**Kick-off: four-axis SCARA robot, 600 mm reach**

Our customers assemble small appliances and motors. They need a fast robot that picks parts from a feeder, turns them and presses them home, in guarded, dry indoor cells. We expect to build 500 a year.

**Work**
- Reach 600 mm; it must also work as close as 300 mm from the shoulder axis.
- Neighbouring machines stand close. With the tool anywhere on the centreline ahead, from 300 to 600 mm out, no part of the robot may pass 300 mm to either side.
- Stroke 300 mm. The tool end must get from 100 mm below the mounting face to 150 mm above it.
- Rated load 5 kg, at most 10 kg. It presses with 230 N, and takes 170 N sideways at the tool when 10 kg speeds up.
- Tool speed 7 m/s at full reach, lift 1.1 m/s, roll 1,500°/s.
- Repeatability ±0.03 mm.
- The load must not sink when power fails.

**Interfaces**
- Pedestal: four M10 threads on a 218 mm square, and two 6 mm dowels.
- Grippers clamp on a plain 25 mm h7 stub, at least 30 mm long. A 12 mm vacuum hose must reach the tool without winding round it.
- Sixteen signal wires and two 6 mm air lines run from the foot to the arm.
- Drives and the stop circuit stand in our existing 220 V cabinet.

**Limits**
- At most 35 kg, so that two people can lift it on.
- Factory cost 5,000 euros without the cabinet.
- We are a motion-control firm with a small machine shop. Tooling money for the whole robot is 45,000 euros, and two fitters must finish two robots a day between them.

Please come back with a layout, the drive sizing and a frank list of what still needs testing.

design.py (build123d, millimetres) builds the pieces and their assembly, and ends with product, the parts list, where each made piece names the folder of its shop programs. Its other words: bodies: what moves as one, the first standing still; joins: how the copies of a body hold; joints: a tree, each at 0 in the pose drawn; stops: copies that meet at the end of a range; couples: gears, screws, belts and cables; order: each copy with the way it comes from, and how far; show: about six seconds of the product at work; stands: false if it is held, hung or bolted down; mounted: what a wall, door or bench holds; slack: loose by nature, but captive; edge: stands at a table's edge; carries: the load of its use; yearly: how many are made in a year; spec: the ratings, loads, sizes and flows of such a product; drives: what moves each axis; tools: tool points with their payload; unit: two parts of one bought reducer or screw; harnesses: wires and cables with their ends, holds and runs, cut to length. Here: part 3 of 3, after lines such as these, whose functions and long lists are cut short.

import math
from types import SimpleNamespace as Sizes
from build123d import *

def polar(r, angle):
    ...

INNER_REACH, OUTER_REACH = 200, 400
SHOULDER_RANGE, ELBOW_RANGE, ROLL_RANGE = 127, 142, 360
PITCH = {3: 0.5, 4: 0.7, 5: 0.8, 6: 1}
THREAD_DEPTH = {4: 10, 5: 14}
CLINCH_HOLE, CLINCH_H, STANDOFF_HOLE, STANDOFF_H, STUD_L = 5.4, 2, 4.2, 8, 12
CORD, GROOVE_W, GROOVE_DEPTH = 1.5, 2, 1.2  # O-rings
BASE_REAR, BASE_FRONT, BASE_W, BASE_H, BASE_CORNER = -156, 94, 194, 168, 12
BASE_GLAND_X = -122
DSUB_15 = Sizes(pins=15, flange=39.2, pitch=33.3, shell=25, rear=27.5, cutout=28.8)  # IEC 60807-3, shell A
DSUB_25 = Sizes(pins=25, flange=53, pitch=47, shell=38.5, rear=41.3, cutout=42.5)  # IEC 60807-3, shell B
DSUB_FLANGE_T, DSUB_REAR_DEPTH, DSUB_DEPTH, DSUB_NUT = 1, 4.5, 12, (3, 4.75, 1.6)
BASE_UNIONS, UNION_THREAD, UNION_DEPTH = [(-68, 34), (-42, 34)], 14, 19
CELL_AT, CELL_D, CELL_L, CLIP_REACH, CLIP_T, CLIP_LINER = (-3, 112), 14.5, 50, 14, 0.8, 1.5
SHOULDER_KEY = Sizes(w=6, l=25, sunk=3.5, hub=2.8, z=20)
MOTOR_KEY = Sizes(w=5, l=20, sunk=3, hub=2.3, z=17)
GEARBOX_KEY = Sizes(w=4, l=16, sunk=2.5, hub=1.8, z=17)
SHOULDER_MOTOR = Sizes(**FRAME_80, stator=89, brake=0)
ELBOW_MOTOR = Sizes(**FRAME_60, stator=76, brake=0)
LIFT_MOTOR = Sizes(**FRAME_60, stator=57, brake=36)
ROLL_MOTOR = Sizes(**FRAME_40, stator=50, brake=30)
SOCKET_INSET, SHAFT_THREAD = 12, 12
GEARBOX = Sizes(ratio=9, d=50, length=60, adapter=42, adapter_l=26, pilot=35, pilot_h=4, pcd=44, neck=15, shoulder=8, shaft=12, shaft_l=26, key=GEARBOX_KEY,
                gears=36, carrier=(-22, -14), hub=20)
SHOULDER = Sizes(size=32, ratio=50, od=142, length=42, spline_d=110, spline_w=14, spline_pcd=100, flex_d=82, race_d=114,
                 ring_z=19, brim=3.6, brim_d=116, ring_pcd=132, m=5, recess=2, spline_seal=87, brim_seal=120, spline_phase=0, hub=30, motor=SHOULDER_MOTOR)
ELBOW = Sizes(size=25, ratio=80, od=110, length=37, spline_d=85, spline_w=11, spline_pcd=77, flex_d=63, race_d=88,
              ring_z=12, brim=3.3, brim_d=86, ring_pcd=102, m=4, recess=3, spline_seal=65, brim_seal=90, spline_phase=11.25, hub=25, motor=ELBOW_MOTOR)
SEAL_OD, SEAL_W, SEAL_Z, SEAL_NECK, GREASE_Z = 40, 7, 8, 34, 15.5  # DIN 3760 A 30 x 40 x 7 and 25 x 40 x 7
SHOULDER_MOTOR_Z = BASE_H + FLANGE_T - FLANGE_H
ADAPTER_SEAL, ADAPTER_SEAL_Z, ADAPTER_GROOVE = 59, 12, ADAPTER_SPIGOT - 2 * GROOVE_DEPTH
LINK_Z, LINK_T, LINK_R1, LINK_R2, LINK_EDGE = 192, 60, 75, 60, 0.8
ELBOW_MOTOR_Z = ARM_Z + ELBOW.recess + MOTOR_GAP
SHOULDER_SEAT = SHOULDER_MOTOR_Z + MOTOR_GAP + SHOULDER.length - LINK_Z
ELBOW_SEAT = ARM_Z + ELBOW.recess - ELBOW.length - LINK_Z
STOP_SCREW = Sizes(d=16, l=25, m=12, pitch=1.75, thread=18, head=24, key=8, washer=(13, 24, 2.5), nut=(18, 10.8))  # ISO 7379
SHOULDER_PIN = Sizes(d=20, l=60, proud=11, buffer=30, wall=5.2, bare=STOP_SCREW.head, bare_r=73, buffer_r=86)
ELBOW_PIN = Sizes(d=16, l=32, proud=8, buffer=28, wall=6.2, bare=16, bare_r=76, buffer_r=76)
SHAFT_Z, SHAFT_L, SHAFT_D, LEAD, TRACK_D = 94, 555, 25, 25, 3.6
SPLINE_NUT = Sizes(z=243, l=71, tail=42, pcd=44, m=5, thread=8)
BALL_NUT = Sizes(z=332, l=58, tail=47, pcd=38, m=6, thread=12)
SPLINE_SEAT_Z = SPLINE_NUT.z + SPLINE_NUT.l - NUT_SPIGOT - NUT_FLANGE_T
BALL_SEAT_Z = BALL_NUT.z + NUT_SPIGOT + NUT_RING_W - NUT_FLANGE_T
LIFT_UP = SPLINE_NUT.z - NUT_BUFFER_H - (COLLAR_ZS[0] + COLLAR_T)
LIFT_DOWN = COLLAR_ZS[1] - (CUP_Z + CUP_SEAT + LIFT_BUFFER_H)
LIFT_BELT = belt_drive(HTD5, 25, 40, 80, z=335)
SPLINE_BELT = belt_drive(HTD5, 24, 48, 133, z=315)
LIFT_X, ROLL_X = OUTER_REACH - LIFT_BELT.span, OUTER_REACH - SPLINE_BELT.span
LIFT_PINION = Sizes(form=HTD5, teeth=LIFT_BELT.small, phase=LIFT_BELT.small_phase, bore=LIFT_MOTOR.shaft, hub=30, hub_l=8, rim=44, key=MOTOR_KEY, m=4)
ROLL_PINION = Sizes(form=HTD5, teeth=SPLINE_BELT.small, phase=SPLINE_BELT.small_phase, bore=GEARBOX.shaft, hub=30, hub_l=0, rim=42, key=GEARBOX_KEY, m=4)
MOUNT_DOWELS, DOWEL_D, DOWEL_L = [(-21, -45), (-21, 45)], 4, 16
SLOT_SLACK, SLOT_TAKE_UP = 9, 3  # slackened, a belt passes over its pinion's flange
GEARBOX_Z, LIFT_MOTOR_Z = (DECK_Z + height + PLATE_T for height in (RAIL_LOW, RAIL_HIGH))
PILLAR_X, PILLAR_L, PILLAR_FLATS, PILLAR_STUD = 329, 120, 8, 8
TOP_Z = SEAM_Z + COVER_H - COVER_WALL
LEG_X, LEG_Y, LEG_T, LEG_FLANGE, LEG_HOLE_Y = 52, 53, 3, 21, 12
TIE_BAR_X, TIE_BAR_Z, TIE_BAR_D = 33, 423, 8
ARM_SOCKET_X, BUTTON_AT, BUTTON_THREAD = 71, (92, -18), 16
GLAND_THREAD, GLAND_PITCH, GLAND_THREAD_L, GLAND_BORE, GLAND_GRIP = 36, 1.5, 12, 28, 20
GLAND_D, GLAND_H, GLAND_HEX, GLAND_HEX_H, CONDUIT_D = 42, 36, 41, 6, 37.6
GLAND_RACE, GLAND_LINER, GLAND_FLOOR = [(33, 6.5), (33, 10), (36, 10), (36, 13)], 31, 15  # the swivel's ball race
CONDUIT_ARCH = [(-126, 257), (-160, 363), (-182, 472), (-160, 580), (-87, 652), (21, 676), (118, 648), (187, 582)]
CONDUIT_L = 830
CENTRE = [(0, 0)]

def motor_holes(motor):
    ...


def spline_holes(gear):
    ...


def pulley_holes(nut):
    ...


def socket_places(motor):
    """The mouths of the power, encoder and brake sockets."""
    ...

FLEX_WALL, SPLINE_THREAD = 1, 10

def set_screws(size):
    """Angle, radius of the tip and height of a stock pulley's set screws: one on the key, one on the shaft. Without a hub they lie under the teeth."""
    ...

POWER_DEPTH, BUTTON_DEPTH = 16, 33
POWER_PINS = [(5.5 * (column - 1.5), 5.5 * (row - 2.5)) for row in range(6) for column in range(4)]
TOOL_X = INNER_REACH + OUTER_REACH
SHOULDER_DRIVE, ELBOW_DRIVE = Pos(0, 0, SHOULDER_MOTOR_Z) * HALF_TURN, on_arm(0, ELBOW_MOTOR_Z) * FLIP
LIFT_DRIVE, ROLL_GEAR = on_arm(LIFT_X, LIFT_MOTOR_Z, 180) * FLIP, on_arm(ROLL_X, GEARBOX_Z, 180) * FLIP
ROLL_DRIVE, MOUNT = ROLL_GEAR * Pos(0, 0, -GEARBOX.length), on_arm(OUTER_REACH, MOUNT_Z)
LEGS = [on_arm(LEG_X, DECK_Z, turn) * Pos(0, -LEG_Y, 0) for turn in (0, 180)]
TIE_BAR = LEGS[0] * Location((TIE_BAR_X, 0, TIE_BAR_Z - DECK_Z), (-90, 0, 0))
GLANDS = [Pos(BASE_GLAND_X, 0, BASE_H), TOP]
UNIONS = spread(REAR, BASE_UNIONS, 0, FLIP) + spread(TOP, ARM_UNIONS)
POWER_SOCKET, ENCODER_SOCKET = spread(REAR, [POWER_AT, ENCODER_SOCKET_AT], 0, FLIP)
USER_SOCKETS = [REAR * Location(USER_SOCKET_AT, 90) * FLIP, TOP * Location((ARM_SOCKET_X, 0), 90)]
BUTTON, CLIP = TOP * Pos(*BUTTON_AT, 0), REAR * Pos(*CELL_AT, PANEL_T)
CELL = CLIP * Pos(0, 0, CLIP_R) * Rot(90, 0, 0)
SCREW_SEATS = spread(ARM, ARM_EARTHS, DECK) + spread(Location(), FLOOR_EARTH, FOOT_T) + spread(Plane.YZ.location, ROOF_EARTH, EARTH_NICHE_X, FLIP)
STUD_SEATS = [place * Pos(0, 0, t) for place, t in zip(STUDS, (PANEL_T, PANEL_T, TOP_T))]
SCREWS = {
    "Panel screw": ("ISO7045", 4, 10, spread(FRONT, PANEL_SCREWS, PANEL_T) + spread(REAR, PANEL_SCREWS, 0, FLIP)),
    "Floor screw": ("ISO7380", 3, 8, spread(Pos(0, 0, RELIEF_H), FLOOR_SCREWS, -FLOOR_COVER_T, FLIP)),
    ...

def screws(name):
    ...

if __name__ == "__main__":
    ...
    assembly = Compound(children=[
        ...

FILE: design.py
        *screws("Bracket screw"),  # Bracket screw
        *screws("Cover screw"),  # Cover screw
        *screws("Tail screw"),  # Tail screw
        *screws("Power socket screw"),  # Power socket screw
        *screws("Socket screw"),  # Socket screw
        *screws("Board screw"),  # Board screw
        *screws("Earth screw"),  # Earth screw
        *screws("Clip screw"),  # Clip screw
    ])


# Wiring. The drives and the stop circuit stand in the cabinet
# Rails: 220 V three-phase from one cabinet drive for each motor (4.2, 2.8, 1.6 and 1.1 A, three times that at peak), on the power socket;
#   24 V 0.6 A from the cabinet for both brakes, on the power socket; 5 V 0.5 A from the cabinet for the encoders, on the encoder socket;
#   3.6 V 0.2 mA from the cell, which keeps the encoders' turn counts, through a diode, a fuse and a resistor. The cabinet fuses its own rails.
# Motors: four cores each from the power socket, screened through the conduit. Encoders: RS-485, a screened cable each, from J1 to J4 of the encoder board.
#   Every screen has a pin at both ends: the motor's or encoder's frame at one, the cabinet lead's screen at the other. The board ties FG to the rear panel.
# Lift and roll brakes: the cabinet's brake output or the release button, through the brake board. Tool: 16 cores and two air hoses, panel to panel.
#   Two relays in the cabinet short the lift and roll motors' windings whenever their drives are off.
# Earth: power socket to rear panel, to base, to arm plate, to connector plate.
# The arm harness comes with its arm end finished. Its base end has bare crimped contacts, which are pushed into their housings after threading. Each panel is wired on the bench.
# Its cables lie greased in a loose braid, fill under half of the conduit's bore, and are gripped only in the glands' fixed halves, 894 mm apart.
#   The swivels and the conduit turn round them, so the greatest twist, 193 degrees, spreads over that length: 216 degrees a metre.

def point(place, x=0, y=0, z=0):
    return [round(v, 2) for v in (place * Pos(x, y, z)).position]


def direction(place, *local):
    return [round(v) for v in (place * Pos(*local)).position - place.position]


def motor_plug(axis, socket):
    name, place, motor = SERVOS[axis]
    part, kind = {"power": ("motor", MOTOR_HOUSING), "encoder": ("encoder", "Micro-Fit 2x4"), "brake": ("brake", "Micro-Fit 2")}[socket]
    return {"on": f"{name} {part}-1", "by": kind, "at": point(place, *getattr(socket_places(motor), socket)), "out": direction(place, 1, 0, 0), "row": [0, 1, 0],
            "keyed": "numbered sleeve, and its length"}


def board_plug(board, ref):
    return {"board": f"{board} board-1", "ref": ref, "keyed": "numbered sleeve"}


def parting_plug(name, mate=None):
    """The arm harness's half of an inline pair, facing its mate; without a mate, the panel's half."""
    kind, at, out, body = PARTINGS[name]
    return {"by": kind, "at": at, "out": out if mate else [-v for v in out], "row": [0, 1, 0], "body": body, "mates": f"{mate or 'Arm'}.{name}", "keyed": "numbered sleeve"}


def terminals(copy, by, place, depth, pins=None):
    """The back of a part that is let into a panel."""
    return {"on": copy, "by": by, "at": point(place, z=-depth), "out": direction(place, 0, 0, -1),
            **({"pins": {str(k): point(place, x, y, -depth) for k, (x, y) in enumerate(pins, 1)}} if pins else {})}


def dsub_cups(copy, place, size):
    rows = [(2.77 * (k - (count - 1) / 2), y) for count, y in ((size.pins // 2 + 1, -1.42), (size.pins // 2, 1.42)) for k in range(count)]
    return terminals(copy, "solder", place, DSUB_DEPTH, rows)


def earth_ring(kind, k, out):
    place = {"screw": SCREW_SEATS, "stud": STUD_SEATS}[kind][k - 1]
    return {"on": f"Earth {kind}-{k}", "by": "ring M4", "at": point(place), "out": out, "row": direction(place, 0, 0, 1)}


def motor_cores(axis):
    """Net, colour and amps of each pin."""
    phases = [(f"{phase}{axis}", colour, MOTOR_AMPS[axis]) for phase, colour in zip("UVW", ("red", "white", "black"))]
    return [*phases, ("PE", "green-yellow", 0), *([(f"SCREEN{axis}", "grey", 0)] if axis in ARM_AXES else [])]


def motor_cable(axis, mm2, d):
    return {"kind": f"4x{mm2} screened robot cable 300 V, with drain wire", "d": d, "from": f"power {axis}", "to": f"motor {axis}",
            "cores": [[net, str(k), str(k), colour, amps] for k, (net, colour, amps) in enumerate(motor_cores(axis), 1)]}


def encoder_cable(axis):
    cores = zip(("FG", "VBAT", "GND", "+5V", "GND", f"D{axis}A", f"D{axis}B"), ("black", *COLOURS))
    return {"kind": "6x0.14 screened robot cable, ETFE twisted pairs, with drain wire", "d": 4.6, "from": f"board {axis}", "to": f"encoder {axis}",
            "cores": [[net, str(k), str(k), colour, 0.12 * (net != "FG")] for k, (net, colour) in enumerate(cores, 1)]}


def tool_wires(a, b):
    return [[f"TOOL{k}", f"{a}.{k}", f"{b}.{k}", f"0.2 mm2 PTFE {COLOURS[k % 8]}", 0.5] for k in range(1, 17)]


def lead(name, after, ends, via, nets, size, amps):
    """A small twisted harness between two ends, pin for pin."""
    return {"name": name, "after": after, "ends": dict(zip("ab", ends)), "runs": [{"via": ["a", *via, "b"], "cover": "twisted"}],
            "wires": [[net, f"a.{k}", f"b.{k}", f"{size} {colour}", amps] for k, (net, colour) in enumerate(zip(nets, ("red", "black", "orange", *COLOURS)), 1)]}


def bond(name, after, ends, via, **holds):
    return {"name": name, "after": after, "ends": dict(zip("ab", ends)), "holds": holds, "runs": [["a", *via, "b"]], "wires": [["PE", "a.1", "b.1", EARTH_WIRE]]}


COLOURS = ("white", "brown", "green", "yellow", "grey", "pink", "blue", "violet")
UPWARD, DOWNWARD, MOTOR_HOUSING, EARTH_WIRE = [0, 0, 1], [0, 0, -1], "Mini-Fit 2x3", "1.5 mm2 flex green-yellow"
SERVOS = {1: ("Shoulder", SHOULDER_DRIVE, SHOULDER_MOTOR), 2: ("Elbow", ELBOW_DRIVE, ELBOW_MOTOR), 3: ("Lift", LIFT_DRIVE, LIFT_MOTOR), 4: ("Roll", ROLL_DRIVE, ROLL_MOTOR)}
MOTOR_AMPS, ARM_AXES = {1: 4.2, 2: 2.8, 3: 1.6, 4: 1.1}, (2, 3, 4)
BRAKE_NETS, ENCODER_NETS = ("BRAKE", "+24V", "0V"), ["FG", "+5V", "GND", *(f"D{axis}{line}" for axis in SERVOS for line in "AB")]
PARTING_XS = (-104, -88, -72)
PARTINGS = {
    **{f"power {axis}": (MOTOR_HOUSING, [x, -40, 62], UPWARD, "base") for axis, x in zip(ARM_AXES, PARTING_XS)},
    "brakes": ("Micro-Fit 2x2", [-100, -22, 62], UPWARD, "base"),
    "tool 1": ("Micro-Fit 2x8", [-116, -4, 80], UPWARD, "base"), "tool 2": ("Micro-Fit 2x8", [178, 0, 420], UPWARD, "outer arm"),
}
TIES = {"motor 3": 29, "encoder 2": 16, "motor 4": 3, "motor 2": -13, "encoder 3": -25, "earth": -36}  # along the tie bar
THREADED = {"fitted_in_place": True, "after": "Conduit gland-1"}

ARM_HARNESS = {
    "name": "Arm", "after": "Bracket screw-1",
    "ends": {
        **{name: {**parting_plug(name, "Power"), **THREADED} for name in ("power 2", "power 3", "power 4", "brakes")},
        "tool 1": {**parting_plug("tool 1", "Base user socket"), **THREADED}, "tool 2": parting_plug("tool 2", "Arm user socket"),
        **{f"board {axis}": {**board_plug("Encoder", f"J{axis}"), "fitted_in_place": True} for axis in ARM_AXES},
        **{f"motor {axis}": motor_plug(axis, "power") for axis in ARM_AXES}, **{f"encoder {axis}": motor_plug(axis, "encoder") for axis in ARM_AXES},
        "brake": board_plug("Brake", "J1"),
        **{f"air {k}": terminals(f"Air union-{k}", "fitting", place, UNION_DEPTH) for k, place in enumerate(UNIONS, 1)},
        "earth 1": {**earth_ring("screw", 4, DOWNWARD), **THREADED}, "earth 2": earth_ring("screw", 1, [0, -1, 0]),
    },
    "holds": {
        **{f"gland {k}": {"at": point(place, z=GLAND_H - 10), "along": UPWARD} for k, place in enumerate(GLANDS, 1)},  # the conduit ends here, and the cables run on free
        **{f"clamp {k}": {"by": f"Conduit gland-{k}", "at": point(place, z=-GLAND_THREAD_L / 2), "along": UPWARD, "after": step}
           for k, (place, step) in enumerate(zip(GLANDS, ("Conduit gland-1", "Bracket screw-1")), 1)},
        **{f"{name} tie": {"tie": "Tie bar-1", "at": point(TIE_BAR, 0, -TIE_BAR_D / 2 - 3, LEG_Y + y), "along": [1, 0, 0]} for name, y in TIES.items()},
    },
    "runs": [
        {"via": ["gland 1", CONDUIT_L, *([x, 0, z] for x, z in CONDUIT_ARCH), "gland 2"], "cover": f"conduit {GLAND_BORE}"},
        *({"via": [f"gland {k}", 32.1, f"clamp {k}"], "cover": "braid"} for k in (1, 2)),
        ["clamp 1", 105, "power 2"], ["clamp 1", 110, "power 3"], ["clamp 1", 120, "power 4"], ["clamp 1", 100, [-118, -12, 125], [-102, -21, 95], "brakes"], ["clamp 1", 80, "tool 1"],
        *(["clamp 1", length, [-106, 18, z + 40], [-98, 42, z], f"board {axis}"] for axis, length, z in ((2, 160, 74), (3, 170, 61), (4, 185, 48))),
        ["clamp 1", 255, [-100, -8, 105], [-62, -20, 65], [-65, -60, 32], "air 1"], ["clamp 1", 215, [-100, -5, 105], [-75, -10, 60], [-95, -35, 28], "air 2"],
        ["clamp 1", 80, [-132, 14, 122], "earth 1"],
        *(["clamp 2", length, [228, TIES[name] / 2, 436], f"{name} tie"] for name, length in zip(TIES, (130, 125, 123, 125, 128, 134))),
        ["motor 2 tie", 152, [318, -12, 390], [285, -9, 346], "motor 2"], ["encoder 2 tie", 138, [316, 15, 400], [285, 10, 367], "encoder 2"],
        ["motor 3 tie", 160, [358, 28, 416], "motor 3"], ["encoder 3 tie", 158, [358, -27, 446], "encoder 3"], ["motor 4 tie", 32.4, "motor 4"],
        ["earth tie", 158, [302, -36, 400], [277, -36, 315], "earth 2"], ["clamp 2", 165, [235, 0, 448], [280, 0, 455], "encoder 4"],
        ["clamp 2", 95, [215, -10, 445], "brake"], ["clamp 2", 75, "tool 2"], ["clamp 2", 110, [224, -12, 448], "air 3"], ["clamp 2", 110, [224, 12, 448], "air 4"],
    ],
    "wires": [["PE", "earth 1.1", "earth 2.1", EARTH_WIRE], *tool_wires("tool 1", "tool 2"),
              *([net, f"brakes.{k}", f"brake.{k}", f"0.25 mm2 PTFE {COLOURS[k]}", 0.6] for k, net in enumerate(BRAKE_NETS, 1))],
    "cables": [motor_cable(2, 0.34, 5.7), motor_cable(3, 0.25, 5.3), motor_cable(4, 0.25, 5.3), *map(encoder_cable, ARM_AXES),
               *({"kind": "PU hose 6x4", "d": 6, "from": f"air {k}", "to": f"air {k + 2}"} for k in (1, 2))],
}

POWER_HARNESS = {
    "name": "Power", "after": "Union nut-1",
    "ends": {"inlet": terminals("Power socket-1", "ferrule", POWER_SOCKET, POWER_DEPTH, [*POWER_PINS, (0, -21)]),  # crimp contacts; 25 is the earth screw
             "power 1": motor_plug(1, "power"), **{name: parting_plug(name) for name in ("power 2", "power 3", "power 4", "brakes")}, "earth": earth_ring("stud", 1, [0, -1, 0])},
    "runs": [{"via": ["inlet", 210, [-100, -62, 115], [-60, -62, 130], [-70, -25, 122], [-78, -12, 98], "power 1"], "cover": "twisted"},
             *({"via": ["inlet", length, [x, -72, 80], [x, -60, 30], f"power {axis}"], "cover": "twisted"} for axis, x, length in zip(ARM_AXES, PARTING_XS, (145, 160, 175))),
             {"via": ["inlet", 130, [-118, -35, 75], [-112, -24, 32], "brakes"], "cover": "twisted"}, ["inlet", 90, [-120, -66, 120], [-140, -76, 140], "earth"]],
    "wires": [["PE", "inlet.25", "earth.1", EARTH_WIRE],
              *([net, f"inlet.{5 * axis - 5 + k}", f"power {axis}.{k}", f"{0.5 if axis in ARM_AXES else 0.75} mm2 flex 600 V {colour}", amps]
                for axis in SERVOS for k, (net, colour, amps) in enumerate(motor_cores(axis), 1)),
              *([net, f"inlet.{20 + k}", f"brakes.{k}", f"0.25 mm2 PTFE {COLOURS[k]}", 0.6] for k, net in enumerate(BRAKE_NETS, 1))],
}


def user_tail(name, k, after, via):
    """From a user socket's cups to its parting plug."""
    return {"name": name, "after": after, "ends": {"cups": dsub_cups(f"User socket-{k}", USER_SOCKETS[k - 1], DSUB_25), f"tool {k}": parting_plug(f"tool {k}")},
            "runs": [{"via": ["cups", *via, f"tool {k}"], "cover": "braid"}], "wires": tool_wires("cups", f"tool {k}")}

HARNESSES = [
    ARM_HARNESS, POWER_HARNESS,
    user_tail("Base user socket", 1, "Union nut-1", [110, [-125, 5, 40], [-105, 12, 35], [-105, 2, 52]]),
    user_tail("Arm user socket", 2, "Socket screw-5", [185, [255, 20, 445], [225, 30, 400], [195, 10, 390]]),
    {"name": "Shoulder encoder", "after": "Conduit gland-1", "runs": [["board 1", 300, [-75, 55, 80], [-60, 55, 120], [-95, 45, 135], [-118, 30, 100], [-90, 14, 62], "encoder 1"]],
     "cables": [encoder_cable(1)], "ends": {"board 1": board_plug("Encoder", "J1"), "encoder 1": motor_plug(1, "encoder")}},
    lead("Encoder socket", "Board screw-1", [board_plug("Encoder", "J5"), dsub_cups("Encoder socket-1", ENCODER_SOCKET, DSUB_15)], [65, [-122, 50, 111]], ENCODER_NETS, "AWG26", 0.5),
    lead("Cell", "Board screw-1", [{"on": "Encoder cell-1", "by": "lead", "at": [*point(CELL)[:2], CELL_AT[1] - CELL_L / 2], "out": DOWNWARD}, board_plug("Encoder", "J6")],
         [50, [-134, 8, 70]], ["CELL1", "GND"], "AWG26", 0.01),
    bond("Base earth", "Tie bar screw-2", [earth_ring("screw", 3, [0, -1, 0]), earth_ring("stud", 2, DOWNWARD)], [200, [-128, -26, 32], [-135, -22, 70], [-110, -30, 105], [-140, -26, 112]]),
    bond("Plate earth", "Tie bar screw-2", [earth_ring("screw", 2, [0, 1, 0]), {**earth_ring("stud", 3, [1, 0, 0]), "after": "Bracket screw-1"}],
         [112, [277, 40, 320], "mount", 125, [300, 42, 430], [315, 30, 475]],
         mount={"by": "tape", "on": "Bracket leg-2", "at": point(LEGS[1], -TIE_BAR_X, LEG_T + 2, 96), "along": UPWARD}),
    lead("Roll brake", "Leg screw-3", [board_plug("Brake", "J4"), motor_plug(4, "brake")], [80, [275, -15, 445]], ["COIL", "0V"], "AWG24", 0.3),
    lead("Lift brake", "Leg screw-3", [board_plug("Brake", "J2"), motor_plug(3, "brake")], [180, [290, -28, 436], [358, -26, 430]], ["COIL", "0V"], "AWG24", 0.3),
    lead("Button", "Leg screw-3", [board_plug("Brake", "J3"), terminals("Brake button-1", "solder", BUTTON, BUTTON_DEPTH, [(0, -4), (0, 4)])], [85, [262, -12, 445], [285, -12, 440]],
         ["+24V", "RELEASE"], "AWG24", 0.6),
]


# The product

def some(name, first, last):
    return [f"{name}-{k}" for k in range(first, last + 1)]


def every(name):
    return some(name, 1, len(SCREWS[name][3]))


def made(name, material, finish):
    return {name: {"folder": name.lower().replace(" ", "_"), "material": material, "finish": finish}}


def bought(what, material, finish, grams, threads=(), **more):
    return {"bought": what, "material": material, "finish": finish, "grams": grams, **({"threads": list(threads)} if threads else {}), **more}


def threads(d, z0, z1, at=CENTRE, pitch=None, male=False):
    return [{"male": male, "d": d, "pitch": pitch or PITCH[d], "from": [x, y, z0], "to": [x, y, z1]} for x, y in at]


def servo(name, motor, what, grams):
    end = threads(5, motor.shaft_l, motor.shaft_l - SHAFT_THREAD) if motor.key else ()
    return {f"{name} motor": bought(what, "aluminium", "black paint", grams[0]), f"{name} rotor": bought(what, "steel", "bright steel", grams[1], end),
            f"{name} encoder": bought(what, "PBT-GF30", "#7a1f1f plastic", grams[2])}


def reducer(name, gear, torque, grams):
    what = f"strain wave reducer, hat unit {gear.size} with crossed roller bearing, {gear.ratio} to 1, {torque} N m"
    return {f"{name} circular spline": bought(what, "alloy steel", "blackened steel", grams[0], threads(gear.m, 0, SPLINE_THREAD, spline_holes(gear))),
            f"{name} roller ring": bought(what, "bearing steel", "blackened steel", grams[1]),
            f"{name} flexspline": bought(what, "alloy steel", "grey steel", grams[2]),
            f"{name} wave generator": bought(what, "bearing steel", "bright steel", grams[3]),
            f"{name} shaft seal": bought(f"rotary shaft seal {gear.hub} x {SEAL_OD} x {SEAL_W}, type A, fkm", "rubber", "black rubber", grams[4]),
            f"{name} spline seal": {"bought": f"ORING {gear.spline_seal}x{CORD}"}, f"{name} brim seal": {"bought": f"ORING {gear.brim_seal}x{CORD}"}}


def stock_pulley(name, size, material, finish, grams):
    what = f"timing pulley HTD {size.form.pitch}M, {size.teeth} teeth, {size.form.width} mm belt, bore {size.bore}, keyway" + ("" if size.hub_l else f", {material}, without hub")

    def radial(male):
        return [{"male": male, "d": size.m, "pitch": PITCH[size.m], "from": [*polar(r, angle), z],
                 "to": [*polar(r + size.m + 1 if male else size.hub / 2, angle), z]} for angle, r, z in set_screws(size)]
    return {name: bought(what, material, finish, grams, radial(False)), f"{name} set screws": bought(what, "steel 45H", "black steel", 0.5, radial(True))}


def feather_key(key, grams):
    return bought(f"feather key, round-ended, {key.w} x {key.w} x {key.l}", "steel C45", "bright steel", grams)


def stop_pin(pin, grams):
    return bought(f"hardened dowel pin {pin.d} m6 x {pin.l}, steel, ISO 8734", "hardened steel, 60 HRC", "blackened steel", grams)


def timing_belt(belt, grams):
    return bought(f"timing belt round-tooth {belt.form.pitch} mm, {belt.form.width} wide, endless, {belt.teeth * belt.form.pitch} long, {belt.teeth} teeth",
                  "rubber", "black rubber", grams, flexible=True)


def hinge(name, on, moves, x, z, swing=None):
    return {"name": name, "type": "hinge", "on": on, "moves": moves, "at": [x, 0, z], "axis": [0, 0, 1], **({"range": [-swing, swing]} if swing else {})}


def put(copies, way=None, travel=60):
    return {"put": [copies] if isinstance(copies, str) else copies, **({"from": list(way), "travel": travel} if way else {})}


def group(name, *steps):
    return {"group": name, "steps": list(steps)}


def drive_in(name, first=1, last=None):
    """Screws of one kind, each along its own axis."""
    _, _, length, places = SCREWS[name]
    return put(some(name, first, last or len(places)), Plane(places[first - 1]).z_dir, length + 5)


ABOVE, BELOW, AHEAD, BEHIND, NEAR, FAR = (0, 0, 1), (0, 0, -1), (1, 0, 0), (-1, 0, 0), (0, -1, 0), (0, 1, 0)
PLATE, SHEET, ANODISED, GREY = "aluminium 6061-T6", "aluminium 5052-H32", "anodised aluminium", "#9a9ca6 anodised aluminium"
LIFT_SERVO = "AC servo motor 60 mm, 220 V 200 W, 0.64 N m, 3000 rpm (5000 at most), absolute encoder, spring brake 24 V 1.27 N m"
ROLL_SERVO = "AC servo motor 40 mm, 220 V 100 W, 0.32 N m, 3000 rpm (5000 at most), absolute encoder, spring brake 24 V 0.32 N m"
BALL_SCREW = f"ball screw spline 25 x 25, {SHAFT_L} long, hollow, ends machined to drawing, with rotary ball nut and wipers"
BALL_SPLINE = "rotary ball spline nut 25 with support bearing"  # sold on the shaft, as one unit with the ball nut
BUTTON_UNIT = "panel push button 16 mm, momentary, flush, 3 A"
PLANETARY = f"planetary gearbox 50 mm, {GEARBOX.ratio} to 1, 10 N m, 3 arcmin, 700 N radial, with clamp hub for a 40 mm servo"
SWIVEL = f"ball-bearing swivel gland for corrugated conduit of {GLAND_BORE} bore, M36 x 1.5, with cable clamp in its fixed half"

PIECES = {
    **made("Base", PLATE, GREY), **made("Front panel", SHEET, GREY), **made("Rear panel", SHEET, GREY),
    **made("Floor cover", SHEET, ANODISED), **made("Rating label", "PET", "white plastic"), **made("Warning label", "PET", "white plastic"),
    **made("Shoulder flange", "alloy steel 42CrMo4", "blackened steel"), **made("Inner link", PLATE, ANODISED), **made("Arm plate", PLATE, ANODISED),
    **made("Elbow adapter", PLATE, ANODISED), **made("Hub washer", "free-cutting steel 11SMnPb30", "blackened steel"),
    **made("Shoulder buffer", "TPU", "#3a2410 plastic"), **made("Elbow buffer", "TPU", "#3a2410 plastic"), **made("Lift buffer", "TPU", "#3a2410 plastic"),
    **made("Nut buffer", "TPU", "black plastic"),
    **made("Tail plate", SHEET, ANODISED), **made("Cover", "ABS V0", "white plastic"), **made("Stop collar", "stainless steel 303", "stainless steel"),
    **made("Spline pulley", PLATE, ANODISED), **made("Lift pulley", PLATE, ANODISED), **made("Nut mount", PLATE, ANODISED),
    **made("Spline pulley flange", PLATE, ANODISED), **made("Lift pulley flange", PLATE, ANODISED), **made("Motor rail", PLATE, ANODISED),
    **made("Lift motor plate", "mild steel S235", "zinc steel"), **made("Roll motor plate", "mild steel S235", "zinc steel"),
    **made("Bracket leg", "mild steel S235", "zinc steel"), **made("Connector plate", SHEET, ANODISED),
    **made("Guard ring", PLATE, ANODISED), **made("Guard tube", "aluminium 6063-T6", ANODISED),
    **made("Hood tube", "aluminium 6063-T6", ANODISED), **made("Hood cap", PLATE, ANODISED),
    **made("Encoder board", "FR4", "green"), **made("Brake board", "FR4", "green"),
    **servo("Shoulder", SHOULDER_MOTOR, "AC servo motor 80 mm, 220 V 750 W, 2.39 N m, 3000 rpm (5000 at most), absolute encoder", (1500, 580, 120)),
    **servo("Elbow", ELBOW_MOTOR, "AC servo motor 60 mm, 220 V 400 W, 1.27 N m, 3000 rpm (5000 at most), absolute encoder", (920, 290, 90)),
    **servo("Lift", LIFT_MOTOR, LIFT_SERVO, (560, 260, 90)), "Lift brake": bought(LIFT_SERVO, "steel", "grey steel", 400),
    **servo("Roll", ROLL_MOTOR, ROLL_SERVO, (310, 100, 50)), "Roll brake": bought(ROLL_SERVO, "steel", "grey steel", 200),
    **reducer("Shoulder", SHOULDER, 76, (1390, 870, 260, 450, 9)), **reducer("Elbow", ELBOW, 63, (560, 450, 120, 180, 12)),
    "Roll gearbox": bought(PLANETARY, "steel", "blackened steel", 430, threads(4, 0, -THREAD_DEPTH[4], motor_holes(GEARBOX))
                           + threads(4, -GEARBOX.length, THREAD_DEPTH[4] - GEARBOX.length, motor_holes(ROLL_MOTOR))),
    "Gearbox input": bought(PLANETARY, "alloy steel", "bright steel", 60), "Gearbox output": bought(PLANETARY, "alloy steel", "bright steel", 110),
    "Shoulder pin": stop_pin(SHOULDER_PIN, 147), "Elbow pin": stop_pin(ELBOW_PIN, 50),
    "Stop screw": bought(f"hex socket shoulder screw ISO 7379, {STOP_SCREW.d} f9 x {STOP_SCREW.l}, M{STOP_SCREW.m}, class 012.9", "alloy steel", "blackened steel", 90,
                         threads(STOP_SCREW.m, -STOP_SCREW.l, -STOP_SCREW.l - STOP_SCREW.thread, pitch=STOP_SCREW.pitch, male=True)),
    "Stop washer": {"bought": f"ISO7089 M{STOP_SCREW.m}"}, "Stop nut": {"bought": f"ISO4032 M{STOP_SCREW.m}"},
    "Spline shaft": bought(BALL_SCREW, "bearing steel", "bright steel", 970),
    "Ball nut": bought(BALL_SCREW, "bearing steel", "blackened steel", 560, threads(BALL_NUT.m, 0, -BALL_NUT.thread, pulley_holes(BALL_NUT))),
    "Ball nut bearing": bought(BALL_SCREW, "bearing steel", "grey steel", 320),
    "Spline nut": bought(BALL_SPLINE, "bearing steel", "blackened steel", 500, threads(SPLINE_NUT.m, 0, -SPLINE_NUT.thread, pulley_holes(SPLINE_NUT))),
    "Spline nut bearing": bought(BALL_SPLINE, "bearing steel", "grey steel", 320),
    **stock_pulley("Lift motor pulley", LIFT_PINION, "aluminium 6061", "aluminium", 65), **stock_pulley("Roll motor pulley", ROLL_PINION, "steel C45", "blackened steel", 138),
    "Lift belt": timing_belt(LIFT_BELT, 21), "Spline belt": timing_belt(SPLINE_BELT, 34),
    "Shoulder key": feather_key(SHOULDER_KEY, 6.7), "Motor key": feather_key(MOTOR_KEY, 3.7), "Gearbox key": feather_key(GEARBOX_KEY, 1.9),
    "Adapter seal": {"bought": f"ORING {ADAPTER_SEAL}x{CORD}"},
    "Heavy circlip": bought("shaft circlip DIN 471 25 x 2, heavy series, groove 23.9 x 2.15", "spring steel", "blackened spring steel", 4.9),
    "Conduit gland": bought(SWIVEL, "PA6", "black plastic", 28, threads(GLAND_THREAD, 0, -GLAND_THREAD_L, pitch=GLAND_PITCH, male=True)),
    "Gland socket": bought(SWIVEL, "PA6", "black plastic", 14),
    "Gland nut": bought("hex lock nut M36x1.5, 42 across flats, 6 high", "PA6", "black plastic", 4, threads(GLAND_THREAD, 0, 6, pitch=GLAND_PITCH)),
    "Air union": bought("push-in bulkhead union, 6 mm tube, M14 x 1, 10 bar", "nickel brass", "nickel", 22, threads(UNION_THREAD, 0, 4 - UNION_DEPTH, pitch=1, male=True)),
    "Union nut": bought("hex lock nut M14x1, 17 across flats, 4 high", "nickel brass", "nickel", 3, threads(UNION_THREAD, 0, 4, pitch=1)),
    "Power socket": bought("heavy-duty panel connector size 6B with locking lever, male insert, 24 crimp pins and earth, 250 V 10 A", "aluminium", "grey paint", 140),
    "Encoder socket": bought("D-sub 15 panel socket, solder cups, 3 A", "steel", "nickel", 9),
    "User socket": bought("D-sub 25 panel socket, solder cups, 3 A", "steel", "nickel", 13),
    "Brake button": bought(BUTTON_UNIT, "stainless steel 304", "stainless steel", 13.7, threads(BUTTON_THREAD, 0, -15, pitch=1, male=True)),
    "Button cap": bought(BUTTON_UNIT, "stainless steel 304", "stainless steel", 2.3),
    "Button nut": bought("hex lock nut M16x1, 18 across flats, 3 high", "nickel brass", "nickel", 2.4, threads(BUTTON_THREAD, 0, 3, pitch=1)),
    "Encoder cell": bought("lithium thionyl chloride primary cell ER14505, 3.6 V 2.4 Ah, with leads", "steel", "#5a3a8a plastic", 19),
    "Cell clip": bought("rubber-lined steel clip for 14.5 mm, band 12 wide, hole 4.5", "zinc steel", "zinc steel", 7.8),
    "Tie bar": bought("round threaded spacer M4, 8 x 100", "aluminium", "aluminium", 10, threads(4, LEG_T, 2 * LEG_Y - LEG_T)),
    "Cover pillar": bought(f"hex spacer M4 x {PILLAR_L}, male-female, {PILLAR_FLATS} across flats", "aluminium", "aluminium", 17.7,
                           threads(4, 0, -PILLAR_STUD, male=True) + threads(4, PILLAR_L, PILLAR_L - THREAD_DEPTH[4])),
    "Earth stud": {"bought": f"STUD M4x{STUD_L}"}, "Earth washer": bought("spring lock washer M4, DIN 127 B, 4.1 x 7.6 x 0.9", "spring steel", "zinc steel", 0.19),
    "Mount dowel": {"bought": f"ISO2338 {DOWEL_D}x{DOWEL_L}"}, "Clinch nut": {"bought": "CLINCH M4"}, "Standoff": {"bought": f"STANDOFF M3x{STANDOFF_H}"},
    "Earth nut": {"bought": "ISO4032 M4"}, "Jack nut": {"bought": "ISO4032 M4"}, "Slot washer": {"bought": "ISO7089 M5"},
    **{name: {"bought": f"{standard} M{m}x{length}"} for name, (standard, m, length, _) in SCREWS.items() if standard.startswith("ISO")},
    "Socket screw": bought("D-sub screw lock, 4-40 UNC inside, stud M3 x 8", "nickel brass", "nickel", 1, threads(3, 0, -8, male=True)),
    "Socket nut": bought("small hex nut M3 for a D-sub screw lock, 4.75 across flats", "nickel brass", "nickel", 0.2, threads(3, 0, DSUB_NUT[2])),
}


def pulley(name):
    return [f"{name}-1", f"{name} set screws-1"]


def arm_drive(joint, k, place, key, flange, *fittings):
    """A motor on its flange, with the seal and the wave generator, built aside."""
    out = Plane(place).z_dir
    return [group(f"{joint} servo", put([f"{joint} motor-1", f"{joint} rotor-1", f"{joint} encoder-1"]), put(key, Plane(place).x_dir, 10)),
            group(f"{joint} drive", put(flange), put([f"{joint} shaft seal-1", *fittings], out), put(f"@{joint} servo", -out), drive_in(f"{joint} motor screw"),
                  put(f"{joint} wave generator-1", out), put(f"Hub washer-{k}", out), drive_in("Hub screw", k, k))]


def tension(drive, k):
    """A drive is lowered into its slack belt, drawn back by its jack screws, and locked."""
    return [{"put": [f"@{drive}"], "path": [[SLOT_SLACK, 0, 0], [0, 0, 60]]}, put(some("Jack nut", 2 * k - 1, 2 * k), BEHIND, 20), drive_in("Jack screw", 2 * k - 1, 2 * k),
            put(some("Slot washer", 4 * k - 3, 4 * k), ABOVE, 20), drive_in("Plate screw", 4 * k - 3, 4 * k)]


def earth_screw(k):
    return [put(f"Earth washer-{k}", Plane(SCREW_SEATS[k - 1]).z_dir, 15), drive_in("Earth screw", k, k)]


def swing(shoulder, elbow, **more):
    """A move of the arm; both swivels turn with the plane of the conduit's arch."""
    x, y = polar(INNER_REACH, shoulder)
    arch = round(math.degrees(math.atan2(y, x - BASE_GLAND_X)))
    return {"shoulder": shoulder, "elbow": elbow, "lower swivel": arch, "upper swivel": arch - shoulder - elbow, **more}


def gear_set(joint):
    return [f"{joint} {part}-1" for part in ("circular spline", "roller ring", "flexspline")]


ORDER = [
    put("Base-1"),
    *arm_drive("Shoulder", 1, SHOULDER_DRIVE, "Shoulder key-1", "Shoulder flange-1"), put("@Shoulder drive", ABOVE, 140),
    put("Stop screw-1", ABOVE), drive_in("Flange screw"), put("Stop washer-1", BELOW, 25), put("Stop nut-1", BELOW, 25),
    put("Shoulder spline seal-1", ABOVE),
    group("inner link", put("Inner link-1"), put("Elbow pin-1", ABOVE), put(some("Shoulder pin", 1, 2), BELOW), put(some("Shoulder buffer", 1, 2), BELOW, 20),
          put("Shoulder brim seal-1", BELOW), put(gear_set("Shoulder"), BELOW), drive_in("Shoulder ring screw"),
          put("Elbow brim seal-1", ABOVE), put(gear_set("Elbow"), ABOVE), drive_in("Elbow ring screw")),
    put("@inner link", ABOVE), drive_in("Shoulder spline screw"), put("Floor cover-1", BELOW, 30), drive_in("Floor screw"),
    group("arm plate", put("Arm plate-1"), put("Elbow spline seal-1", BELOW), put(some("Elbow pin", 2, 3), BELOW), put(some("Elbow buffer", 1, 2), BELOW, 20),
          put(some("Mount dowel", 1, 2), ABOVE, 30)),
    put("@arm plate", ABOVE), drive_in("Elbow spline screw"),
    *arm_drive("Elbow", 2, ELBOW_DRIVE, "Motor key-1", "Elbow adapter-1", "Adapter seal-1"), put("@Elbow drive", ABOVE, 80), drive_in("Adapter screw"),
    put(["Spline nut bearing-1", "Spline nut-1"], ABOVE, 80), drive_in("Spline bearing screw"), put("Nut buffer-1", BELOW, 20),
    group("spline pulley", put("Spline pulley-1"), put("Spline pulley flange-1", BELOW, 20), drive_in("Rim screw")),
    put("@spline pulley", ABOVE), drive_in("Spline pulley screw"), put(some("Motor rail", 1, 2), ABOVE), drive_in("Rail screw"), {"put": ["Spline belt-1"], "in_place": "wound"},
    group("roll drive", put("Roll motor plate-1"), put(["Roll gearbox-1", "Gearbox input-1", "Gearbox output-1"], ABOVE), drive_in("Gearbox screw"),
          put(["Roll motor-1", "Roll rotor-1", "Roll brake-1", "Roll encoder-1"], ABOVE), drive_in("Roll motor screw"),
          put("Gearbox key-1", AHEAD, 10), put(pulley("Roll motor pulley"), BELOW)),
    *tension("roll drive", 1),
    group("guard", put("Guard ring-1"), put("Lift buffer-1", ABOVE, 20), put("Guard tube-1", ABOVE, 20)),  # bonded on a mandrel, which keeps the tube square
    group("lift nut", put("Nut mount-1"), put(["Ball nut bearing-1", "Ball nut-1"], ABOVE), put("@guard", ABOVE), drive_in("Lift bearing screw"),
          put("Lift pulley-1", BELOW, 80), {"put": ["Lift belt-1"], "in_place": "wound"},
          put("Lift pulley flange-1", BELOW), drive_in("Lift pulley screw")),
    put("@lift nut", ABOVE), drive_in("Mount screw"), put("Spline shaft-1", BELOW, 420),  # it pushes the nuts' transport sleeves out
    group("lift drive", put("Lift motor plate-1"), put(["Lift motor-1", "Lift rotor-1", "Lift brake-1", "Lift encoder-1"], ABOVE), drive_in("Lift motor screw"),
          put("Motor key-2", AHEAD, 10), put(pulley("Lift motor pulley"), BELOW)),
    *tension("lift drive", 2), put(some("Cover pillar", 1, 2), ABOVE, 20),
    put("Stop collar-1", BELOW, 80), put("Heavy circlip-1", BELOW, 65), drive_in("Collar screw", 1, 1), drive_in("Collar set screw", 1, 1),
    put("Stop collar-2", ABOVE, 30), put("Heavy circlip-2", ABOVE, 10), drive_in("Collar screw", 2), drive_in("Collar set screw", 2),
    group("near leg", put("Bracket leg-1"), put(some("Clinch nut", 5, 6), BELOW, 10), put(some("Standoff", 5, 8), NEAR, 15)),
    group("far leg", put("Bracket leg-2"), put(some("Clinch nut", 7, 8), BELOW, 10)),
    put("@near leg", ABOVE), drive_in("Leg screw", 1, 2), put("Brake board-1", FAR, 30), drive_in("Board screw", 5), put("@far leg", ABOVE), drive_in("Leg screw", 3),
    put("Tie bar-1", AHEAD, 35), drive_in("Tie bar screw", 1, 1), drive_in("Tie bar screw", 2),
    *earth_screw(2), *earth_screw(3),
    group("connector plate", put("Connector plate-1"), put(some("Clinch nut", 9, 12), BELOW, 10), put("Earth stud-3", ABOVE, 20),
          put(["Conduit gland-2", "Gland socket-2"], ABOVE, 30), put("Gland nut-1", BELOW, 30),
          put(some("Air union", 3, 4), ABOVE, 30), put(some("Union nut", 3, 4), BELOW, 30), put(["Brake button-1", "Button cap-1"], ABOVE), put("Button nut-1", BELOW)),
    put("@connector plate", ABOVE), drive_in("Bracket screw"),
    # The arm harness goes in here: its base end, still without housings, is fed up through the upper gland, and the conduit is slid over it
    *earth_screw(1), put("User socket-2", ABOVE, 30), drive_in("Socket screw", 5),  # the driver reaches the earth screw through the socket's cut-out
    put("Earth washer-7", BELOW, 20), put("Earth nut-3", BELOW, 20), put("Tail plate-1", BEHIND, 20), drive_in("Tail screw"),
    group("cover", put("Cover-1"), put("Hood tube-1", ABOVE, 30), put("Hood cap-1", ABOVE, 20)),
    put("@cover", ABOVE, 360), drive_in("Cover screw"),  # its window passes over the conduit's free end
    put(["Conduit gland-1", "Gland socket-1"], ABOVE, 30), *earth_screw(4),  # that end goes down through the lower gland's open clamp, and only then gets its housings
    group("rear panel", put("Rear panel-1"), put(some("Clinch nut", 1, 4), AHEAD, 10), put(["Clinch nut-13", *some("Standoff", 1, 4), *some("Earth stud", 1, 2)], BEHIND, 15),
          put(["Power socket-1", "Encoder socket-1", "User socket-1", "Air union-1", "Air union-2"], BEHIND, 30), drive_in("Power socket screw"),
          drive_in("Socket screw", 1, 4), put(some("Socket nut", 1, 4), AHEAD, 20), put(some("Union nut", 1, 2), AHEAD, 30),
          put(some("Earth washer", 5, 6), AHEAD, 20), put(some("Earth nut", 1, 2), AHEAD, 20),  # the second follows its ring terminal as the panel is offered up
          put("Cell clip-1", AHEAD, 20), put("Encoder cell-1", ABOVE), drive_in("Clip screw"),
          put("Encoder board-1", AHEAD, 30), drive_in("Board screw", 1, 4)),
    put("@rear panel", BEHIND, 45), drive_in("Panel screw", 9), put("Front panel-1", AHEAD, 30), drive_in("Panel screw", 1, 8),
    put(["Rating label-1", "Warning label-1"], NEAR, 20),
]

product = {
    "name": "SCARA robot, 600 mm reach",
    "yearly": 500,
    "pieces": PIECES,
    "bodies": {
        "base": ["Base-1"],
        "shoulder rotor": ["Shoulder rotor-1", "Shoulder key-1", "Shoulder wave generator-1", "Hub washer-1", "Hub screw-1"],
        "inner link": ["Inner link-1", *(f"{joint} {part}-1" for joint in ("Shoulder", "Elbow") for part in ("roller ring", "flexspline", "brim seal")),
                       *every("Shoulder ring screw"), *every("Elbow ring screw"), *some("Shoulder pin", 1, 2), *some("Shoulder buffer", 1, 2), "Elbow pin-1"],
        "outer arm": [*(f"{name}-1" for name in (
            "Arm plate", "Elbow circular spline", "Elbow spline seal", "Elbow adapter", "Elbow motor", "Elbow encoder", "Elbow shaft seal", "Adapter seal", "Tail plate", "Cover", "Hood tube", "Hood cap",
            "Spline nut bearing", "Ball nut bearing", "Nut mount", "Guard ring", "Guard tube", "Lift buffer", "Lift motor plate", "Lift motor", "Lift brake", "Lift encoder",
            "Lift belt", "Roll motor plate", "Roll gearbox", "Roll motor", "Roll brake", "Roll encoder", "Spline belt",
            "Connector plate", "Gland nut", "Brake button", "Button nut", "Brake board", "Tie bar")),
            "Conduit gland-2", "User socket-2", "Earth stud-3", "Earth nut-3", "Earth washer-7",
            *(copy for name in ("Elbow buffer", "Mount dowel", "Motor rail", "Cover pillar", "Bracket leg", "Earth screw", "Earth washer") for copy in some(name, 1, 2)),
            *(copy for name in ("Elbow spline", "Adapter", "Elbow motor", "Lift motor", "Roll motor", "Gearbox", "Spline bearing", "Lift bearing", "Mount", "Rail", "Plate", "Jack",
                                "Leg", "Tie bar", "Bracket", "Cover", "Tail") for copy in every(f"{name} screw")),
            *some("Elbow pin", 2, 3), *some("Socket screw", 5, 6), *some("Board screw", 5, 8), *some("Air union", 3, 4), *some("Union nut", 3, 4),
            *some("Clinch nut", 5, 12), *some("Standoff", 5, 8), *some("Slot washer", 1, 8), *some("Jack nut", 1, 4)],
        "elbow rotor": ["Elbow rotor-1", "Motor key-1", "Elbow wave generator-1", "Hub washer-2", "Hub screw-2"],
        "spline nut": ["Spline nut-1", "Spline pulley-1", "Spline pulley flange-1", "Nut buffer-1", *every("Spline pulley screw"), *every("Rim screw")],
        "shaft": ["Spline shaft-1", *some("Heavy circlip", 1, 2), *some("Stop collar", 1, 2), *every("Collar screw"), *every("Collar set screw")],
        "ball nut": ["Ball nut-1", "Lift pulley-1", "Lift pulley flange-1", *every("Lift pulley screw")],
        "lift rotor": ["Lift rotor-1", "Motor key-2", *pulley("Lift motor pulley")],
        "roll pinion": ["Gearbox output-1", "Gearbox key-1", *pulley("Roll motor pulley")],
        "roll rotor": ["Roll rotor-1", "Gearbox input-1"],
        "lower swivel": ["Gland socket-1"],
        "upper swivel": ["Gland socket-2"],
        "button": ["Button cap-1"],
    },
    "joins": [
        ["Rating label-1", "Base-1", "glue"], ["Warning label-1", "Base-1", "glue"], ["Guard tube-1", "Guard ring-1", "glue"], ["Lift buffer-1", "Guard ring-1", "glue"],
        ["Hood tube-1", "Cover-1", "glue"], ["Hood cap-1", "Hood tube-1", "glue"],
        ["Shoulder shaft seal-1", "Shoulder flange-1", "press"], ["Elbow shaft seal-1", "Elbow adapter-1", "press"],
        *([f"Shoulder buffer-{k}", f"Shoulder pin-{k}", "press"] for k in (1, 2)), *([f"Elbow buffer-{k}", f"Elbow pin-{k + 1}", "press"] for k in (1, 2)),
        ["Nut buffer-1", "Spline nut-1", "glue"], *([copy, "Inner link-1", "press"] for copy in some("Shoulder pin", 1, 2) + ["Elbow pin-1"]),
        *([copy, "Arm plate-1", "press"] for copy in some("Elbow pin", 2, 3) + some("Mount dowel", 1, 2)),
        *([copy, "Rear panel-1", "press"] for copy in some("Clinch nut", 1, 4) + some("Standoff", 1, 4) + some("Earth stud", 1, 2)),
        *([copy, "Bracket leg-1", "press"] for copy in some("Clinch nut", 5, 6) + some("Standoff", 5, 8)),
        *([copy, "Bracket leg-2", "press"] for copy in some("Clinch nut", 7, 8)),
        *([copy, "Connector plate-1", "press"] for copy in some("Clinch nut", 9, 12) + ["Earth stud-3"]),
        ["Heavy circlip-2", "Spline shaft-1", "snap"], ["Heavy circlip-1", "Spline shaft-1", "snap"],
        ["Gearbox input-1", "Roll rotor-1", "clamp"], ["Cell clip-1", "Encoder cell-1", "clamp"],
    ],
    # With shoulder and elbow both far to one side the arm would reach the conduit. The controller's keep-out zone behind the base bars that corner:
    # the elbow may turn 142 degrees the shoulder's way up to a shoulder angle of 50, 125 degrees at 90, and 107 degrees at 127
    "joints": [
        hinge("shoulder", "base", "inner link", 0, LINK_Z + SHOULDER_SEAT / 2, SHOULDER_RANGE),
        hinge("elbow", "inner link", "outer arm", INNER_REACH, LINK_Z + (ELBOW_SEAT + LINK_T) / 2, ELBOW_RANGE),
        hinge("roll", "outer arm", "spline nut", TOOL_X, SPLINE_SEAT_Z, ROLL_RANGE),
        {"name": "lift", "type": "slide", "on": "spline nut", "moves": "shaft", "at": [TOOL_X, 0, SPLINE_SEAT_Z], "axis": [0, 0, 1],
         "range": [-LIFT_DOWN, LIFT_UP]},  # from stop to stop; the controller's 300 mm stroke ends 2 mm short of each
        hinge("shoulder rotor", "base", "shoulder rotor", 0, SHOULDER_MOTOR_Z),
        hinge("elbow rotor", "outer arm", "elbow rotor", INNER_REACH, ELBOW_MOTOR_Z),
        hinge("ball nut", "outer arm", "ball nut", TOOL_X, BALL_SEAT_Z),
        hinge("lift rotor", "outer arm", "lift rotor", INNER_REACH + LIFT_X, LIFT_MOTOR_Z),
        hinge("roll pinion", "outer arm", "roll pinion", INNER_REACH + ROLL_X, GEARBOX_Z),
        hinge("roll rotor", "outer arm", "roll rotor", INNER_REACH + ROLL_X, GEARBOX_Z + GEARBOX.length),
        # The conduit turns the swivels as the arm swings, so that it only bends
        {**hinge("lower swivel", "base", "lower swivel", BASE_GLAND_X, BASE_H + GLAND_RACE[1][1]), "slack": True},
        {**hinge("upper swivel", "outer arm", "upper swivel", INNER_REACH, TOP_Z + GLAND_RACE[1][1]), "slack": True},
        {"name": "brake release", "type": "slide", "on": "outer arm", "moves": "button", "at": list(BUTTON.position), "axis": [0, 0, -1], "range": [0, 2.5]},  # returned by its own spring
    ],
    "stops": [{"joint": "lift", "at": -LIFT_DOWN, "between": ["Stop collar-2", "Lift buffer-1"]}, {"joint": "lift", "at": LIFT_UP, "between": ["Stop collar-1", "Nut buffer-1"]}],
    "couples": [
        {"follows": "shoulder rotor", "drive": "shoulder", "ratio": -SHOULDER.ratio, "between": ["Shoulder wave generator-1", "Shoulder flexspline-1"], "unit": True},
        {"follows": "elbow rotor", "drive": "elbow", "ratio": ELBOW.ratio, "between": ["Elbow wave generator-1", "Elbow circular spline-1"], "unit": True},
        # The ball nut and its motor also turn with the roll, to keep the height
        {"follows": "ball nut", "drive": "lift", "ratio": -360 / LEAD, "between": ["Ball nut-1", "Spline shaft-1"], "unit": True},
        {"follows": "lift rotor", "drive": "ball nut", "between": ["Lift motor pulley-1", "Lift pulley-1"], "belt": "Lift belt-1"},
        {"follows": "roll pinion", "drive": "roll", "between": ["Roll motor pulley-1", "Spline pulley-1"], "belt": "Spline belt-1"},
        {"follows": "roll rotor", "drive": "roll pinion", "ratio": GEARBOX.ratio, "between": ["Gearbox input-1", "Gearbox output-1"], "unit": True},
    ],
    # Motor torque x ratio x efficiency (0.75 in a reducer, 0.9 in gearbox, belt and screw); shoulder and elbow are limited by their reducers
    "drives": [
        {"joint": "shoulder", "by": ["Shoulder motor-1", "Shoulder rotor-1"], "rated": 76, "peak": 216, "speed": 600},
        {"joint": "elbow", "by": ["Elbow motor-1", "Elbow rotor-1"], "rated": 63, "peak": 137, "speed": 375},
        {"joint": "lift", "by": ["Lift motor-1", "Lift rotor-1"], "rated": 230, "peak": 690, "speed": 1300, "brake": True, "with": "roll"},
        {"joint": "roll", "by": ["Roll motor-1", "Roll rotor-1"], "rated": 5.2, "peak": 15, "speed": 1667, "brake": True},  # unbraked, the load would spiral down
    ],
    "tools": [{"on": "Spline shaft-1", "at": [TOOL_X, 0, SHAFT_Z], "payload_kg": 5}],
    "harnesses": HARNESSES,
    "order": ORDER,
    "show": [
        {"move": swing(-55, -50, roll=105, lift=70), "seconds": 1},
        {"move": {"lift": -88}, "seconds": 0.5}, {"move": {"lift": 70}, "seconds": 0.5},
        {"move": swing(75, -100, roll=-155), "seconds": 1.3},
        {"move": {"lift": -88}, "seconds": 0.5}, {"move": {"roll": -65}, "seconds": 0.4}, {"move": {"lift": 70}, "seconds": 0.5},
        {"move": swing(20, 60, roll=0), "seconds": 1},
        {"move": swing(0, 0, lift=0), "seconds": 0.7},
    ],
    "stands": False,
    "mounted": ["Base-1"],
    "edge": [1, 0, BASE_FRONT + 20],  # the tool end goes below the foot, so the robot stands on a pedestal or at a table's edge
    "carries": [{"on": ["Spline shaft-1"], "newtons": 100}],
    "spec": {"grams": 33000, "volts": 220,
             "loads": [{"on": "Spline shaft-1", "newtons": 230, "way": [0, 0, 1], "at": [TOOL_X, 0, SHAFT_Z]},  # pressing a part home
                       {"on": "Spline shaft-1", "newtons": 170, "way": [0, 1, 0], "at": [TOOL_X, 0, SHAFT_Z]}]},  # 10 kg, speeding up
}
